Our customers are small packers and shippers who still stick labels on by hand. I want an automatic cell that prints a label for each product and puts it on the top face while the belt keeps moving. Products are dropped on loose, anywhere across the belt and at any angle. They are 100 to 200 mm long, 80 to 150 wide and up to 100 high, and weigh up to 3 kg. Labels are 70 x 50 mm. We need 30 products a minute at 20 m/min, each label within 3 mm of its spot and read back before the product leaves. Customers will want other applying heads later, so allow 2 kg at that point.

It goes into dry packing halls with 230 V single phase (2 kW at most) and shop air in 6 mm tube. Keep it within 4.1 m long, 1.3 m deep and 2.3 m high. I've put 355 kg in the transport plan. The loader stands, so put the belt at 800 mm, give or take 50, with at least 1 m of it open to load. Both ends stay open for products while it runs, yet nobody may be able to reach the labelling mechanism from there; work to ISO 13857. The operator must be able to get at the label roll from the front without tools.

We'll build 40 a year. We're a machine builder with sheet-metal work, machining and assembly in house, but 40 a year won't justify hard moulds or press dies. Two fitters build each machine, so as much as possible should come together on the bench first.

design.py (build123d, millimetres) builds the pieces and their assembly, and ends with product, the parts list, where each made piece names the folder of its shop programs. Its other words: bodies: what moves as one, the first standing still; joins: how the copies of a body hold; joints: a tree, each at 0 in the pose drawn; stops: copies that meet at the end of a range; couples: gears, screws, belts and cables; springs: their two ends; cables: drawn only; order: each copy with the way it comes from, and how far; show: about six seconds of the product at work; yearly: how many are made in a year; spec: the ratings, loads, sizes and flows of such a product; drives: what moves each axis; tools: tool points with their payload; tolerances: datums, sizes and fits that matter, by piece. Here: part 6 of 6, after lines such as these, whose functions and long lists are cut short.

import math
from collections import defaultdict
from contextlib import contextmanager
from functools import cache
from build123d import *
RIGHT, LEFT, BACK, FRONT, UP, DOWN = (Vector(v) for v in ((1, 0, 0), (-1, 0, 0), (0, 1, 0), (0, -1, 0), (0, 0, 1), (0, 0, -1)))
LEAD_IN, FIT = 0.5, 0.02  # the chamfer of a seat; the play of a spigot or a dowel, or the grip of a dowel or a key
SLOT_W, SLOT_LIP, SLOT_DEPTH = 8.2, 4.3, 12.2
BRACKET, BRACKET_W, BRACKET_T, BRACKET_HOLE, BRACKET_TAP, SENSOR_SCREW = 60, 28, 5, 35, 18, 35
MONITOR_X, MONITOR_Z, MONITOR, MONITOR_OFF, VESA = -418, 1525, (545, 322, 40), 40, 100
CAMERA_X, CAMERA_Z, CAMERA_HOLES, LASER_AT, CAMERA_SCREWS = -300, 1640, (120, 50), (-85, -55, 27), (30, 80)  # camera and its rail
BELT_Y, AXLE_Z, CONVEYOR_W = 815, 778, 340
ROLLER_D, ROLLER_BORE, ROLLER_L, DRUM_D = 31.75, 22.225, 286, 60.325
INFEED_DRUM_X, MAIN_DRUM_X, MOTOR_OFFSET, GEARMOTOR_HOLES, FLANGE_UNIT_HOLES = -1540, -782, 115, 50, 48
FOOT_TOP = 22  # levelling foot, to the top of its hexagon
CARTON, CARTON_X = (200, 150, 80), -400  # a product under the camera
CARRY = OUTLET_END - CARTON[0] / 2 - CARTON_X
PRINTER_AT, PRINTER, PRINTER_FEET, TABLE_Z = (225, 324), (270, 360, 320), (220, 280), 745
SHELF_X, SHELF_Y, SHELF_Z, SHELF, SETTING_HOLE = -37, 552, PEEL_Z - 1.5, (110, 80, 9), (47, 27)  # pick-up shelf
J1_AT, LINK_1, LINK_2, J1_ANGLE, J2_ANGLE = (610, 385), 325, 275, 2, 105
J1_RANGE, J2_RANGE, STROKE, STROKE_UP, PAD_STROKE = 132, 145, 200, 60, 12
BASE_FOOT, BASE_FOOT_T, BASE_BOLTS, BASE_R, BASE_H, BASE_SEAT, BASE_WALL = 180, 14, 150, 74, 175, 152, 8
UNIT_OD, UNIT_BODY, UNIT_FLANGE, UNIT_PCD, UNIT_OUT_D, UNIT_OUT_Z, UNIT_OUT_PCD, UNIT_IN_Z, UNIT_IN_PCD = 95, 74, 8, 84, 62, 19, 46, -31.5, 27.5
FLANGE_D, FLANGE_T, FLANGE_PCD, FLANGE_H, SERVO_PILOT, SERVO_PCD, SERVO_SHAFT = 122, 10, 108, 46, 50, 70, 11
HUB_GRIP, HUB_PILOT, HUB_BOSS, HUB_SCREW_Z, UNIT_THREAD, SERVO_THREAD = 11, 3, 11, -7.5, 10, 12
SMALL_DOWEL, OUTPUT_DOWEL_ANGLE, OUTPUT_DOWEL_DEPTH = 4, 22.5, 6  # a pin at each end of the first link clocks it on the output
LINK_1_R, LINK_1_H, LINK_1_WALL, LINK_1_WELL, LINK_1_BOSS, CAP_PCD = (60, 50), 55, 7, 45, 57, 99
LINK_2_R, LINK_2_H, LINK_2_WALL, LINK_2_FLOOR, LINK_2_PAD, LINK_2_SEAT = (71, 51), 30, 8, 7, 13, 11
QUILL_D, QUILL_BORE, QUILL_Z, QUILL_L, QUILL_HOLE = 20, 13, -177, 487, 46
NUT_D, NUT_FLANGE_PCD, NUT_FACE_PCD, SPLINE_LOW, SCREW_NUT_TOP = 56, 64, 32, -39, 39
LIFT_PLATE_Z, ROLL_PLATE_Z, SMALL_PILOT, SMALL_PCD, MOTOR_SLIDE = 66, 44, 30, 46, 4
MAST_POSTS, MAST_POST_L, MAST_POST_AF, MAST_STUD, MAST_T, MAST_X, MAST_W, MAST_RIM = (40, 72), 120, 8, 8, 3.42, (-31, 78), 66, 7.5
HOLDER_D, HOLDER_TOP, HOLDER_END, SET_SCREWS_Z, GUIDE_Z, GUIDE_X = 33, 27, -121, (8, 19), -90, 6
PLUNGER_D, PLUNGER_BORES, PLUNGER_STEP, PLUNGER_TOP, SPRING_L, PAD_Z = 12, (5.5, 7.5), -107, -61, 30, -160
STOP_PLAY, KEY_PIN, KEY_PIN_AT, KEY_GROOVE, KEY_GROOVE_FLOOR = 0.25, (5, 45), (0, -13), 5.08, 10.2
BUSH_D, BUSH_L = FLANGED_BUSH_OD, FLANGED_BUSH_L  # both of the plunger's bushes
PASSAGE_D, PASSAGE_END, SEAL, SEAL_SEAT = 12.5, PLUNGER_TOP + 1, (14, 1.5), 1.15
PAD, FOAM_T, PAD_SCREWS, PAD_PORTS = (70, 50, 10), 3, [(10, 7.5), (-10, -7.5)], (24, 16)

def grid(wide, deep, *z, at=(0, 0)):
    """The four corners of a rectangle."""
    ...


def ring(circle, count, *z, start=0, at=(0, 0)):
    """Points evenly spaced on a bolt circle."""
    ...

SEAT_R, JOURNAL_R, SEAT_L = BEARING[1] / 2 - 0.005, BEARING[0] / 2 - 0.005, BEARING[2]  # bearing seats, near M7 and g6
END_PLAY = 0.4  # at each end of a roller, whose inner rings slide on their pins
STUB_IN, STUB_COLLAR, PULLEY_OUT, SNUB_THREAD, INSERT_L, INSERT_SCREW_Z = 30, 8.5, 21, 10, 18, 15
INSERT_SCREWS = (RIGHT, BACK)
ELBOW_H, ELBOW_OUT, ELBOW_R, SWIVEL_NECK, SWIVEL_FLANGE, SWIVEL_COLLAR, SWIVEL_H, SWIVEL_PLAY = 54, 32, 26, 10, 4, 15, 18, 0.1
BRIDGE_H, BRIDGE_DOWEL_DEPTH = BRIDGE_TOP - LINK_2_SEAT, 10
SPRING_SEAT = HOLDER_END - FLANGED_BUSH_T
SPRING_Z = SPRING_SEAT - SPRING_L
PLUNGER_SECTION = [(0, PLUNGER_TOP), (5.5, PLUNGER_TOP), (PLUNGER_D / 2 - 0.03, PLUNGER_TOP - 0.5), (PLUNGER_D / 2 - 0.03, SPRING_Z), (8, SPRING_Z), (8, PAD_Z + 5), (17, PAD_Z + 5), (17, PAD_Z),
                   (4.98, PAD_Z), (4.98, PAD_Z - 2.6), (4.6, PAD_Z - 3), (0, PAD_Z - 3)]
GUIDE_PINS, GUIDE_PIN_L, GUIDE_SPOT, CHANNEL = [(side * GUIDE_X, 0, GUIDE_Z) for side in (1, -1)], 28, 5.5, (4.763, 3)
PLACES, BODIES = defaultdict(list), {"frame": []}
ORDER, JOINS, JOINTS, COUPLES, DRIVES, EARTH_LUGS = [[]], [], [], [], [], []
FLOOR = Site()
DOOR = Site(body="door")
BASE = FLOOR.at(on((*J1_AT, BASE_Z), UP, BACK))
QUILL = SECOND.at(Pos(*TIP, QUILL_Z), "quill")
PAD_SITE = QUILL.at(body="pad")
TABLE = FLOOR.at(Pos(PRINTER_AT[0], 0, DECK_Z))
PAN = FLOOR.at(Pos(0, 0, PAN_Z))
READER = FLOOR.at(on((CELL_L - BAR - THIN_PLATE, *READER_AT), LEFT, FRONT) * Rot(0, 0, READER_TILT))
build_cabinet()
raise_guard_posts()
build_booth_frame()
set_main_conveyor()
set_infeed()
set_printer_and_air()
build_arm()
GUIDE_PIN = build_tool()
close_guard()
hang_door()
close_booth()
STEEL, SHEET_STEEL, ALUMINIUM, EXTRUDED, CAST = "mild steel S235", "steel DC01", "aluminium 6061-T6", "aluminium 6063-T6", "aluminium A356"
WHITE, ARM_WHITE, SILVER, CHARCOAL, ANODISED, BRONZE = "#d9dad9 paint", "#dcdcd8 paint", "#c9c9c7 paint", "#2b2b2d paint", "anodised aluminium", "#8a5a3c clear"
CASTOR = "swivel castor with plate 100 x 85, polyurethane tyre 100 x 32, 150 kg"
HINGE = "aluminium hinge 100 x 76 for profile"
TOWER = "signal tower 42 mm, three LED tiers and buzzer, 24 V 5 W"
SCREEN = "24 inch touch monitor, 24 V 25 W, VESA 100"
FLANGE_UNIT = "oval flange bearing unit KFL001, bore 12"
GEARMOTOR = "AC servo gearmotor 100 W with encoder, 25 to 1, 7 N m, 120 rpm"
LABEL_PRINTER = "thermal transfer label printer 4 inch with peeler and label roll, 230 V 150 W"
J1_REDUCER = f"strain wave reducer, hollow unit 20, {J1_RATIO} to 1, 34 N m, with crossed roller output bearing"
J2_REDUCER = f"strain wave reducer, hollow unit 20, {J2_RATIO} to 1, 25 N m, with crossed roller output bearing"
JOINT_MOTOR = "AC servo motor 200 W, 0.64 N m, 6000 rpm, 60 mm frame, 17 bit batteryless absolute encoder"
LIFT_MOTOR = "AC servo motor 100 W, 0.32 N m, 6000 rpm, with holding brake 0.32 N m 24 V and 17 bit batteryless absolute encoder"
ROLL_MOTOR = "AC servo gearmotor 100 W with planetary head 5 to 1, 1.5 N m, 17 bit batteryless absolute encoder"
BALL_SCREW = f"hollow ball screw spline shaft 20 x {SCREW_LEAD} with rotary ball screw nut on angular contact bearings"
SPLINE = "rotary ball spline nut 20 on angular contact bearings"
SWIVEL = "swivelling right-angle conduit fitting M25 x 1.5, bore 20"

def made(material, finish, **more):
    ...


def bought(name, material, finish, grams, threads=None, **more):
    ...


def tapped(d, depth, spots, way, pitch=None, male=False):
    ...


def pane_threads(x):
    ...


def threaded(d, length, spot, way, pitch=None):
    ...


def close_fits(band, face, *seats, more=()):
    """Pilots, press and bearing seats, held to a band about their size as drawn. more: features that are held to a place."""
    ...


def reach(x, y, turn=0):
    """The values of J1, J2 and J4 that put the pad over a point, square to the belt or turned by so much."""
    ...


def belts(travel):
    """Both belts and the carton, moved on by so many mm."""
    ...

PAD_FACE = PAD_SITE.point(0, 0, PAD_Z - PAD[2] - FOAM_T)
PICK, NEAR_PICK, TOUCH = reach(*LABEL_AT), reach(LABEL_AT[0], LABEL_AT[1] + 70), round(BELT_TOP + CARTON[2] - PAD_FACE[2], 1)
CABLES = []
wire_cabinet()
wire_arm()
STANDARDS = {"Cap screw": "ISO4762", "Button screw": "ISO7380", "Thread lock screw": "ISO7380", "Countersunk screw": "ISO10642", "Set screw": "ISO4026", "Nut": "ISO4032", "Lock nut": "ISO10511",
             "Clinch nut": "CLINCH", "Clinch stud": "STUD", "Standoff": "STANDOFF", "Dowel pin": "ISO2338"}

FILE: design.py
PIECES = {
    "Rivet nut M5": bought("countersunk knurled rivet nut M5, grip 1.5 to 3", "steel", "zinc steel", 1.6, tapped(5, 6, [(0, 0, -6)], DOWN)),
    "Rivet nut M6": bought("countersunk knurled rivet nut M6, grip 1.5 to 3", "steel", "zinc steel", 3.2, tapped(6, 7, [(0, 0, -7)], DOWN)),
    "Slot nut": bought("hammer nut for profile, slot 8, M6", "steel", "zinc steel", 4, tapped(6, 5.7, [(0, 0, 1.5 - SLOT_LIP)], DOWN)),
    "Corner bracket": bought("die-cast corner bracket 60 x 60 x 28 for slot 8, with panel threads", "aluminium", "aluminium", 55, pane_threads(BRACKET_TAP)),
    "Pane holder": bought("die-cast pane holder 30 x 25 x 28 for slot 8, with panel threads", "aluminium", "aluminium", 28, pane_threads(0)),
    "Pane sleeve": made(ALUMINIUM, "aluminium"),
    "End cap": bought("end cap for profile 40 x 40", "PA6", "black plastic", 5),
    "Cell foot": bought("levelling foot M16 x 140, plate 75", "steel", "zinc steel", 420, threaded(16, 140, (0, 0, FOOT_TOP), UP)),
    "Booth foot": bought("levelling foot M12 x 125, plate 50", "steel", "zinc steel", 210, threaded(12, 125, (0, 0, FOOT_TOP), UP)),
    "Leg foot": bought("levelling foot M12 x 65, plate 50", "steel", "zinc steel", 160, threaded(12, 65, (0, 0, FOOT_TOP), UP)),
    "Castor fork": bought(CASTOR, "steel", "zinc steel", 600),
    "Castor wheel": bought(CASTOR, "PA6", "black rubber", 200),
    "Grommet": bought("split multi-cable grommet IP54 for a 50 hole, 1.5 sheet, seven leads", "rubber", "black rubber", 16),
    "Deck grommet": bought("split multi-cable grommet IP54 for a 50 hole, 12.7 plate, eleven leads", "rubber", "black rubber", 36),
    "Floor grommet": bought("split multi-cable grommet IP54 for a 50 hole, 2 sheet, five leads", "rubber", "black rubber", 17),
    "Frame post": made(STEEL, WHITE),
    "Frame post for the booth": made(STEEL, WHITE),
    "Frame stud": made(STEEL, WHITE),
    "Frame front rail": made(STEEL, WHITE),
    "Frame side rail": made(STEEL, WHITE),
    "Frame low side rail": made(STEEL, WHITE),
    "Frame cross rail": made(STEEL, WHITE),
    "Frame pan rail": made(STEEL, WHITE),
    "Corner plate": made(STEEL, WHITE),
    "Deck": made(ALUMINIUM, ANODISED),
    "Front panel": made(SHEET_STEEL, WHITE),
    "Left panel": made(SHEET_STEEL, WHITE),
    "Right panel": made(SHEET_STEEL, WHITE),
    "Switch tray": made(SHEET_STEEL, WHITE),
    "Control pan": made("galvanised steel DX51D", "zinc steel"),
    "Recessed pull": bought("snap-in recessed pull 122 x 48", "ABS", "black plastic", 28),
    "Fan filter": bought("fan filter 120 with louvred cover", "ABS", "black plastic", 60),
    "Fan": bought("fan 120 x 38, 24 V 6.7 W", "PBT", "black plastic", 300),
    "Selector switch": bought("selector switch head 22 mm", "PA6", "#14283c plastic", 25, threaded(22, 12, (0, 0, 0), DOWN)),
    "Start button": bought("lit push button head 22 mm, green, 24 V", "PC", "#2fae4a plastic", 20, threaded(22, 12, (0, 0, 0), DOWN)),
    "Stop button": bought("lit push button head 22 mm, red, 24 V", "PC", "#8c2a1c plastic", 20, threaded(22, 12, (0, 0, 0), DOWN)),
    "Emergency stop button": bought("emergency stop head 22 mm, 40 mushroom, twist release", "PA6", "#e01414 plastic", 40, threaded(22, 12, (0, 0, 0), DOWN)),
    "Legend plate": bought("emergency stop legend plate 60", "PVC", "#f5b800 plastic", 4),
    "Lamp block": bought("ring nut M22 with contact block and LED, 24 V 3 A", "PA6", "black plastic", 34, tapped(22, 8, [(0, 0, 0)], UP)),
    "Contact block": bought("ring nut M22 with contact block, two poles, 24 V 3 A", "PA6", "black plastic", 30, tapped(22, 8, [(0, 0, 0)], UP)),
    "Robot controller": bought("robot controller with four servo drives, belt tracking, and safe stop, safe brake and safely limited position and speed (PL d), 230 V 1 kW", "steel", "dark grey paint", 7500),
    "Vision computer": bought("fanless industrial computer 24 V 90 W", "aluminium", "black paint", 4200),
    "DIN rail": bought("DIN rail 35 x 7.5, 790 long", "steel", "zinc steel", 262),
    "Mains terminals": bought("terminal blocks for live and neutral before and behind the breaker, and sixteen earths, 230 V 24 A, DIN rail clip", "PA6", "grey plastic", 200),
    "Circuit breaker": bought("circuit breaker, two poles, 230 V 10 A, DIN rail clip", "PA6", "white plastic", 220),
    "Contactor": bought("contactor 230 V 12 A with mirror contact, coil 24 V, DIN rail clip", "PA6", "grey plastic", 480),
    "Safety relay": bought("configurable safety relay, two-channel inputs, instant and delayed safe outputs, feedback and reset, 24 V, DIN rail clip", "PA6", "yellow plastic", 280),
    "Power supply": bought("power supply 230 V to 24 V 240 W, DIN rail clip", "aluminium", "aluminium", 1000),
    "Branch breaker": bought("electronic circuit breaker 24 V, eight channels of 0.5 to 10 A, with 0 V terminals, DIN rail clip", "PA6", "grey plastic", 340),
    "PLC": bought("PLC with Ethernet switch, 24 V, 16 in, 16 out, DIN rail clip", "ABS", "dark grey plastic", 650),
    "Belt driver": bought("servo driver 230 V 100 W with safe torque off, DIN rail clip", "aluminium", "dark grey plastic", 800),
    "Mains gland": bought("cable gland M20 x 1.5", "PA6", "black plastic", 10, threaded(20, 10, (0, 0, 0), DOWN, 1.5)),
    "Gland nut": bought("lock nut M20 x 1.5 for cable glands", "PA6", "black plastic", 2, tapped(20, 5, [(0, 0, 0)], UP, 1.5)),
    "Mains plug": bought("industrial plug IEC 60309, 230 V 16 A, with earth", "PA6", "#1f5fb0 plastic", 130),
    "Toothed washer": bought("toothed lock washer DIN 6797 A 5.3", "steel", "zinc steel", 0.18),
    "Earth lug": bought("crimp ring lug for M5, 2.5 mm2 earth wire", "copper", "tin", 1),
    "Valve board": made("FR4", "green"),
    "Guard post": made(EXTRUDED, ANODISED),
    "Roof front rail": made(EXTRUDED, ANODISED),
    "Roof side rail": made(EXTRUDED, ANODISED),
    "Roof cross rail": made(EXTRUDED, ANODISED),
    "Door stile": made(EXTRUDED, ANODISED),
    "Door front rail": made(EXTRUDED, ANODISED),
    "Door side rail": made(EXTRUDED, ANODISED),
    "Front pane": made("PC", BRONZE),
    "Side pane": made("PC", BRONZE),
    "Tunnel pane": made("PC", BRONZE),
    "Outlet pane": made("PC", BRONZE),
    "Entry tunnel": made("PC", "clear"),
    "Outlet tunnel": made("PC", "clear"),
    "Rear pane": made("PC", BRONZE),
    "Front roof pane": made("PC", BRONZE),
    "Rear roof pane": made("PC", BRONZE),
    "Door front pane": made("PC", BRONZE),
    "Door side pane": made("PC", BRONZE),
    "Hinge fixed leaf": bought(HINGE, "aluminium", "aluminium", 80),
    "Hinge door leaf": bought(HINGE, "aluminium", "aluminium", 55),
    "Door handle": bought("bow handle 100 for profile", "aluminium", "aluminium", 70),
    "Door interlock": bought("coded safety switch with guard locking, bolt 1000 N, locked without power, with escape release, two channels, 24 V 6 W", "PA6", "black plastic", 220),
    "Door actuator": bought("coded keeper for a guard locking switch", "PA6", "black plastic", 40),
    "Door buffer": bought("snap-in rubber door buffer 60 x 34 x 3 for slot 8", "rubber", "black rubber", 12),
    "Pane tag": bought("self-adhesive coded magnet 20 x 3 for a pane's safety switch", "PA6", "black plastic", 2),
    "Pane interlock": bought("coded magnetic safety switch, two channels, 24 V", "PA6", "#c8641e plastic", 70),
    "Code reader": bought("fixed bar code reader 24 V 4 W", "aluminium", "black paint", 200),
    "Reader bracket": made(STEEL, "zinc steel"),
    "Tower base": bought(TOWER, "ABS", "white plastic", 160),
    "Green lamp": bought(TOWER, "PC", "#10d890 plastic", 35),
    "Amber lamp": bought(TOWER, "PC", "#ffb400 plastic", 35),
    "Red lamp": bought(TOWER, "PC", "#f01818 plastic", 35),
    "Tower buzzer": bought(TOWER, "ABS", "light grey plastic", 35),
    "Booth post": made(EXTRUDED, ANODISED),
    "Booth low rail": made(EXTRUDED, ANODISED),
    "Booth skirt rail": made(EXTRUDED, ANODISED),
    "Booth step rail": made(EXTRUDED, ANODISED),
    "Booth upper post": made(EXTRUDED, ANODISED),
    "Booth top rail": made(EXTRUDED, ANODISED),
    "Booth cross rail": made(EXTRUDED, ANODISED),
    "Entry bar": made(EXTRUDED, ANODISED),
    "Foot plate": made(STEEL, "zinc steel"),
    "Booth side panel": made(SHEET_STEEL, WHITE),
    "Entry panel": made(SHEET_STEEL, WHITE),
    "Booth roof": made(SHEET_STEEL, WHITE),
    "Booth floor": made("aluminium 5052-H32", "aluminium"),
    "Entry flap": made("silicone", "#c8b450 plastic", flexible=True),
    "Flap clamp": made("stainless steel 304", "stainless steel"),
    "Monitor strap": made(SHEET_STEEL, "dark grey paint"),
    "Monitor": bought(SCREEN, "ABS", "black plastic", 3300, tapped(4, 10, grid(VESA, VESA, 0), UP)),
    "Monitor screen": bought(SCREEN, "glass", "#c4d6ee plastic", 500),
    "Camera plate": made("aluminium 5052-H32", ANODISED),
    "3D camera": bought("3D laser profile camera, Ethernet, 24 V 12 W", "aluminium", "black paint", 1300, tapped(5, 10, grid(*CAMERA_HOLES, 0), UP)),
    "Trigger sensor": bought("photoelectric sensor on a slot bracket, 24 V", "PBT", "black plastic", 60),
    "Infeed rail": made(EXTRUDED, ANODISED),
    "Main rail": made(EXTRUDED, ANODISED),
    "Slider bed": made("stainless steel 304", "stainless steel"),
    "Outlet bed": made("stainless steel 304", "stainless steel"),
    "Infeed belt": bought("endless conveyor belt, polyurethane on fabric, 280 wide, 2440 long", "rubber", "#5f93a6 rubber", 950, flexible=True),
    "Main belt": bought("endless conveyor belt, polyurethane on fabric, 280 wide, 5400 long", "rubber", "#5f93a6 rubber", 2100, flexible=True),
    "Roller": made(ALUMINIUM, "aluminium"),
    "Roller pin": made("stainless steel 303", "stainless steel"),
    "Snub pin": made("stainless steel 303", "stainless steel"),
    "Tension pin": made("stainless steel 303", "stainless steel"),
    "Draw screw M6x90": bought("socket head screw M6 x 90, threaded to the head, 8.8", "steel", "zinc steel", 18, threaded(6, 90, (0, 0, 0), DOWN)),
    "Large washer": bought("large washer ISO 7093 for M6, 6.4 x 18 x 1.6", "steel", "zinc steel", 2.8),
    "Pulley key": bought("parallel key DIN 6885 A 4 x 4 x 22", "steel", "bright steel", 2.7),
    "Roller bearing inner ring": {"bought": "BEARING 6901"},
    "Roller bearing outer ring": {"bought": "BEARING 6901"},
    "Drum": made(ALUMINIUM, "aluminium"),
    "Idle stub": made("stainless steel 303", "stainless steel"),
    "Drive stub": made("stainless steel 303", "stainless steel"),
    "Drum bearing housing": bought(FLANGE_UNIT, "zinc", "zinc", 57),
    "Drum bearing insert": bought(FLANGE_UNIT, "bearing steel", "bright steel", 14, [thread for way in INSERT_SCREWS for thread in tapped(4, 2.5, [way * 6 + UP * INSERT_SCREW_Z], way)]),
    "Centre drive front plate": made(STEEL, SILVER),
    "Centre drive motor plate": made(STEEL, SILVER),
    "Head drive motor plate": made(STEEL, SILVER),
    "Head drive rear plate": made(STEEL, SILVER),
    "Centre drive cover": made(SHEET_STEEL, SILVER),
    "Head drive cover": made(SHEET_STEEL, "#a4a4a2 paint"),
    "Head drive lid": made(SHEET_STEEL, "#a4a4a2 paint"),
    "Belt gearmotor": bought(GEARMOTOR, "aluminium", "dark grey paint", 1740, tapped(5, 12, grid(GEARMOTOR_HOLES, GEARMOTOR_HOLES, 0), DOWN)),
    "Belt gearmotor shaft": bought(GEARMOTOR, "steel", "bright steel", 58),
    "Drum pulley": bought("flanged HTD 5M pulley with hub, 24 teeth, for a 15 mm belt, bore 12 with keyway 4", "aluminium", "blackened steel", 60, tapped(4, 5.2, [(7.8, 0, -13)], RIGHT)),
    "Drum belt": bought("timing belt HTD 5M, 15 wide, endless, 350 long, 70 teeth", "rubber", "black rubber", 20, flexible=True),
    "Guard block": made("acetal (POM)", "#3fae5a plastic"),
    "Belt guard": made("PC", "clear"),
    "Motor lead grommet": bought("rubber grommet for a 14 hole, 6.4 plate, bore 9", "rubber", "black rubber", 1),
    "Monitor lead grommet": bought("rubber grommet for a 24 hole, 1.5 sheet, bore 19", "rubber", "black rubber", 2),
    "Blanking grommet": bought("closed rubber grommet for a 24 hole, 1.5 sheet", "rubber", "light grey rubber", 3),
    "Tower lead sleeve": bought("rubber cable sleeve for a 9 hole, bore 6", "rubber", "black rubber", 1),
    "Leg": made(EXTRUDED, ANODISED),
    "Cross tie": made(EXTRUDED, ANODISED),
    "Low tie": made(EXTRUDED, ANODISED),
    "Front tie stub": made(EXTRUDED, ANODISED),
    "Rear tie stub": made(EXTRUDED, ANODISED),
    "Leg plate": made(SHEET_STEEL, "zinc steel"),
    "Floor tab": made(SHEET_STEEL, "zinc steel"),
    "Conveyor foot": made(SHEET_STEEL, "zinc steel"),
    "Carton": bought("carton 200 x 150 x 80, the product to be labelled", "card", "#b98d5a paint", 400, prop=True),
    "Printer table": made(SHEET_STEEL, "#b9bbbc paint"),
    "Printer case": bought(LABEL_PRINTER, "steel", "#c2c0bc paint", 7000, tapped(6, 12, grid(*PRINTER_FEET, 0), UP)),
    "Printer front": bought(LABEL_PRINTER, "ABS", "dark grey plastic", 1200),
    "Printer window": bought(LABEL_PRINTER, "PC", "clear", 60),
    "Print engine": bought(LABEL_PRINTER, "steel", "#3a3634 paint", 5500),
    "Label roll": bought(LABEL_PRINTER, "paper", "white paint", 1900),
    "Shelf stand": made(SHEET_STEEL, "zinc steel"),
    "Label shelf": made(ALUMINIUM, "dark grey paint"),
    "Air panel": made("aluminium 5052-H32", "#9a9c9e paint"),
    "Valve post": made(STEEL, "#9a9c9e paint"),
    "Vacuum ejector": bought("vacuum ejector with supply and blow-off valves, filter and vacuum switch, 24 V 2 W", "PBT", "white plastic", 300),
    "Air regulator": bought("air shut-off valve and regulator, 6 mm tube, 7 bar", "aluminium", "#1c3448 paint", 220),
    "Pedestal foot": made(STEEL, CHARCOAL),
    "Pedestal column": made(STEEL, CHARCOAL),
    "Pedestal top": made(STEEL, CHARCOAL),
    "Arm base": made(CAST, ARM_WHITE),
    "Connector plate": made(SHEET_STEEL, "#9a9c9e paint"),
    "Arm socket": bought("keyed circular signal socket M20 x 1.5 with its plug, 19 poles, 60 V 2 A", "zinc", "blackened steel", 70, threaded(20, 10, (0, 0, 0), DOWN, 1.5)),
    "Arm power socket": bought("keyed circular power socket M25 x 1.5 with its plug, 16 poles and earth, 250 V 8 A", "zinc", "blackened steel", 110, threaded(25, 10, (0, 0, 0), DOWN)),
    "Socket nut": bought("lock nut M25 x 1.5 for sockets", "brass", "nickel", 10, tapped(25, 4, [(0, 0, 0)], UP)),
    "Air bulkhead": bought("push-in bulkhead fitting M12 x 1 for 6 mm tube", "brass", "nickel", 14, threaded(12, 12, (0, 0, 0), DOWN, 1)),
    "Bulkhead nut": bought("lock nut M12 x 1 for bulkhead fittings", "brass", "nickel", 3, tapped(12, 4, [(0, 0, 0)], UP, 1)),
    "Conduit gland": bought("straight conduit fitting M25 x 1.5", "PA6", "black plastic", 25, threaded(25, 11, (0, 0, 0), DOWN)),
    "Conduit elbow": bought(SWIVEL, "PA6", "black plastic", 27),
    "Conduit swivel": bought(SWIVEL, "brass", "nickel", 52, threaded(25, SWIVEL_NECK, (0, 0, 0), DOWN)),
    "Stop buffer": bought("urethane stop buffer 26 x 23 on a steel sleeve for a sunk M10", "rubber", "black rubber", 22),
    "Stop ring": bought("urethane buffer ring 15.6 x 28 x 6", "rubber", "black rubber", 3),
    "Stop screw": bought("low head cap screw DIN 7984 M10 x 12, 10.9", "steel", "blackened steel", 15, threaded(10, 12, (0, 0, 0), DOWN)),
    "J1 reducer housing": bought(J1_REDUCER, "alloy steel", "grey steel", 938),
    "J2 reducer housing": bought(J2_REDUCER, "alloy steel", "grey steel", 938),
    "J1 reducer output": bought(J1_REDUCER, "bearing steel", "bright steel", 276, tapped(4, 6, ring(UNIT_OUT_PCD, 8, UNIT_OUT_Z), DOWN)),
    "J2 reducer output": bought(J2_REDUCER, "bearing steel", "bright steel", 276, tapped(4, 6, ring(UNIT_OUT_PCD, 8, UNIT_OUT_Z), DOWN)),
    "J1 wave generator": bought(J1_REDUCER, "alloy steel", "bright steel", 120, tapped(3, 4.5, ring(UNIT_IN_PCD, 6, UNIT_IN_Z), UP)),
    "J2 wave generator": bought(J2_REDUCER, "alloy steel", "bright steel", 120, tapped(3, 4.5, ring(UNIT_IN_PCD, 6, UNIT_IN_Z), UP)),
    "Input hub": made("steel C45", "blackened steel"),
    "Motor flange": made(ALUMINIUM, "aluminium"),
    "Joint motor": bought(JOINT_MOTOR, "aluminium", "black paint", 780),
    "Joint motor encoder": bought(JOINT_MOTOR, "PBT", "#8a1c1c plastic", 60),
    "Joint motor shaft": bought(JOINT_MOTOR, "steel", "bright steel", 43),
    "Motor key": bought("parallel key DIN 6885 B 4 x 4 x 18", "steel", "bright steel", 2),
    "First link": made(CAST, ARM_WHITE),
    "Shoulder cap": made(SHEET_STEEL, ARM_WHITE),
    "Second link": made(CAST, ARM_WHITE),
    "Hood": made("ABS", "#e4e4e0 plastic"),
    "Hood washer": bought("rubber washer 4.2 x 9 x 1", "rubber", "light grey rubber", 0.1),
    "User plate": made(SHEET_STEEL, "#9a9c9e paint"),
    "Brake release button": bought("push button 12 mm, momentary, 24 V 2 A", "stainless steel", "stainless steel", 6, threaded(12, 12, (0, 0, 0), DOWN, 0.75)),
    "Button nut": bought("lock nut M12 x 0.75 for push buttons", "brass", "nickel", 1.3, tapped(12, 3, [(0, 0, 0)], UP, 0.75)),
    "Mast post": bought("male-female hexagon standoff M5 x 120 + 8, 8 across flats, steel", "steel", "zinc steel", 51,
                        threaded(5, MAST_STUD, (0, 0, 0), DOWN) + tapped(5, SERVO_THREAD, [(0, 0, MAST_POST_L)], DOWN)),
    "Cable mast": made(STEEL, "zinc steel"),
    "Arm board": made("FR4", "green"),
    "Bridge spacer": made(ALUMINIUM, "aluminium"),
    "Motor spacer": made(ALUMINIUM, "aluminium"),
    "Nut bridge": made(ALUMINIUM, "aluminium"),
    "Roll motor plate": made(STEEL, "zinc steel"),
    "Lift motor plate": made(ALUMINIUM, "aluminium"),
    "Lift motor": bought(LIFT_MOTOR, "aluminium", "black paint", 630, tapped(4, 8, ring(SMALL_PCD, 4, 0, start=45), DOWN)),
    "Roll motor": bought(ROLL_MOTOR, "aluminium", "black paint", 810, tapped(4, 8, ring(SMALL_PCD, 4, 0, start=45), DOWN)),
    "Lift motor shaft": bought(LIFT_MOTOR, "steel", "bright steel", 21),
    "Roll motor shaft": bought(ROLL_MOTOR, "steel", "bright steel", 21),
    "Motor pulley": bought("flanged HTD 3M pulley with hub, 30 teeth, for a 9 mm belt, bore 8", "aluminium", "aluminium", 24, tapped(4, 6, [(4, 0, -10)], RIGHT)),
    "Screw pulley": bought("timing pulley HTD 3M, 48 teeth, 9 mm belt, bore 22, with centring recess 42 H7 and six holes", "aluminium", "aluminium", 40),
    "Spline pulley": bought("timing pulley HTD 3M, 72 teeth, 9 mm belt, bore 22, with centring recess 42 H7 and six holes", "aluminium", "aluminium", 107),
    "Lift belt": bought("timing belt HTD 3M, 9 wide, endless, 318 long, 106 teeth", "rubber", "black rubber", 6, flexible=True),
    "Roll belt": bought("timing belt HTD 3M, 9 wide, endless, 504 long, 168 teeth", "rubber", "black rubber", 10, flexible=True),
    "Spline nut housing": bought(SPLINE, "bearing steel", "bright steel", 380),
    "Spline nut": bought(SPLINE, "bearing steel", "bright steel", 370, tapped(4, 8, ring(NUT_FACE_PCD, 6, 11), DOWN)),
    "Screw nut housing": bought(BALL_SCREW, "bearing steel", "bright steel", 350),
    "Screw nut": bought(BALL_SCREW, "bearing steel", "bright steel", 330, tapped(4, 8, ring(NUT_FACE_PCD, 6, -12), UP)),
    "Quill": bought(BALL_SCREW, "hardened steel", "bright steel", 670, tapped(14, 10, [(0, 0, QUILL_L)], DOWN, 1)),
    "Stop collar": bought("slit clamp collar 20 x 38 x 12 with its screw and urethane face", "steel", "blackened steel", 70),

    "Quill swivel": bought("rotary push-in elbow M14 x 1 for 6 mm tube", "brass", "nickel", 30, threaded(14, 8, (0, 0, 0), DOWN, 1)),
    "Tool holder": made(ALUMINIUM, ANODISED),
    "Quill seal": {"bought": f"ORING {SEAL[0]}x{SEAL[1]}"},
    "Plunger": made("stainless steel 303", "stainless steel"),
    "Plunger bush": bought("plain bush 12 x 14 x 12, plastic", "filled PA6 with solid lubricant", "dark grey plastic", 0.7),
    "Flanged bush": bought("flanged plain bush 12 x 14 x 12, flange 20, plastic", "filled PA6 with solid lubricant", "dark grey plastic", 0.94),
    "Pad spring": made("stainless steel 304", "stainless steel"),
    "Vacuum pad": made(ALUMINIUM, ANODISED),
    "Pad foam": made("foam", "#d8783c rubber"),
    "Tunnel sleeve": made(ALUMINIUM, "aluminium"),
    "Hardened clinch nut M4": {"bought": "CLINCH M4", "material": "precipitation-hardened stainless steel", "finish": "stainless steel"},  # for stainless sheet to 90 HRB
    **{name: {"bought": name.replace(kind, standard)} for name in PLACES for kind, standard in STANDARDS.items() if name.startswith(f"{kind} ") and name[-1].isdigit()},
}

product = {
    "name": "Label printing and applying cell with a SCARA robot",
    "yearly": 40,
    "pieces": {name: piece if "bought" in piece else {"folder": name.lower().replace(" ", "_"), **piece} for name, piece in PIECES.items()},
    "bodies": BODIES,
    "joins": JOINS,
    "joints": sorted(JOINTS, key=lambda joint: joint["name"]),
    "couples": COUPLES,
    "drives": sorted(DRIVES, key=lambda drive: drive["joint"]),
    "stops": [{"joint": "pad", "at": at, "between": ["Plunger-1", GUIDE_PIN]} for at in (0, PAD_STROKE)] + [{"joint": "door", "at": 0, "between": ["Door stile-3", "Door buffer-1"]}],
    "springs": [{"copy": "Pad spring-1", "from": ["quill", QUILL.point(0, 0, SPRING_SEAT)], "to": ["pad", QUILL.point(0, 0, SPRING_Z)]}],
    "tools": [{"on": "Vacuum pad-1", "at": PAD_SITE.point(0, 0, PAD_Z - PAD[2]), "payload_kg": 2}],
    "cables": CABLES,
    "tolerances": {**{name: close_fits("js6", (7, 0, 0), (6.02, 0, -STUB_IN / 2), (JOURNAL_R, 0, STUB_COLLAR + 5)) for name in ("Idle stub", "Drive stub")},
                   **{name: close_fits("js6", (7, 0, END_PLAY), (JOURNAL_R, 0, -SEAT_L / 2)) for name in ("Roller pin", "Snub pin", "Tension pin")},
                   "Roller": close_fits("JS7", (14, 0, 0), (SEAT_R, 0, SEAT_L / 2), (SEAT_R, 0, ROLLER_L - SEAT_L / 2)),
                   "Arm base": close_fits("H7", (0, UNIT_OD / 2 + 3, BASE_SEAT), (0, UNIT_OD / 2, BASE_SEAT - 5)),
                   "First link": close_fits("H7", (UNIT_OUT_D / 2 - 2, 0, HUB_PILOT), (UNIT_OUT_D / 2, 0, HUB_PILOT - 1), (LINK_1 + UNIT_OUT_D / 2, 0, LINK_1_BOSS - 2)),
                   "Second link": close_fits("H7", (UNIT_OD / 2 + 3, 0, LINK_2_SEAT), (UNIT_OD / 2, 0, 5), (LINK_2 + NUT_D / 2, 0, 5)),
                   "Nut bridge": close_fits("H7", (LINK_2 + 40, 0, 0), (LINK_2 + NUT_D / 2, 0, BRIDGE_H - 5)),
                   "Motor flange": close_fits("H7", (UNIT_OD / 2, 0, 0), (UNIT_BODY / 2, 0, -10), (SERVO_PILOT / 2, 0, 2 - FLANGE_H)),
                   "Tool holder": close_fits("H7", (QUILL_D / 2 - 0.5, 0, 0), (-QUILL_D / 2, 0, 10), (BUSH_D / 2, 0, HOLDER_END + 5),
                                             more=[{"at": list(spot), "d": SMALL_DOWEL - FIT, "position": 0.2} for spot in GUIDE_PINS]),
                   "Plunger": close_fits("js8", (12, 0, PAD_Z), (0, PLUNGER_SECTION[2][0], GUIDE_Z),
                                         more=[{"at": [side * (GUIDE_X - SMALL_DOWEL / 2 - STOP_PLAY), 0, GUIDE_Z - PAD_STROKE / 2], "place": 0.05} for side in (1, -1)])},
    "order": ORDER[0],
    "show": [
        {"move": {**NEAR_PICK, "J3": 0, **belts(210)}, "seconds": 0.7},
        {"move": {**PICK, **belts(330)}, "seconds": 0.4},
        {"move": {"J3": round(SHELF_Z - PAD_FACE[2], 1), **belts(420)}, "seconds": 0.3},
        {"move": {"J3": -20, **belts(480)}, "seconds": 0.2},
        {"move": {**NEAR_PICK, "J3": STROKE_UP - 10, **belts(570)}, "seconds": 0.3},
        {"move": {**reach(CARTON_X + 780, BELT_Y, 90), **belts(780)}, "seconds": 0.7},
        {"move": {**reach(CARTON_X + 900, BELT_Y, 90), "J3": TOUCH, **belts(900)}, "seconds": 0.4},
        {"move": {**reach(CARTON_X + 930, BELT_Y, 90), "J3": TOUCH - 6, "pad": 6, **belts(930)}, "seconds": 0.1},
        {"move": {**reach(CARTON_X + 1005, BELT_Y, 90), "J3": 0, "pad": 0, **belts(1005)}, "seconds": 0.25},
        {"move": {"J1": 0, "J2": 0, "swivel": 0, "J4": 0, **belts(1440)}, "seconds": 1.45},
        {"move": belts(CARRY), "seconds": 1.65},
    ],
    # As drawn it weighs 407 kg.
    "spec": {"grams": 355000, "volts": 230, "watts": 2000,
             # The air is sucked: 0.8 bar below the room
             "flows": [{"of": "air", "bar": 0.8, "in": PAD_SITE.point(*PAD_PORTS, PAD_Z - PAD[2] - 1), "out": QUILL.point(-12, 0, QUILL_L + 14), "bore": 3}]},
}
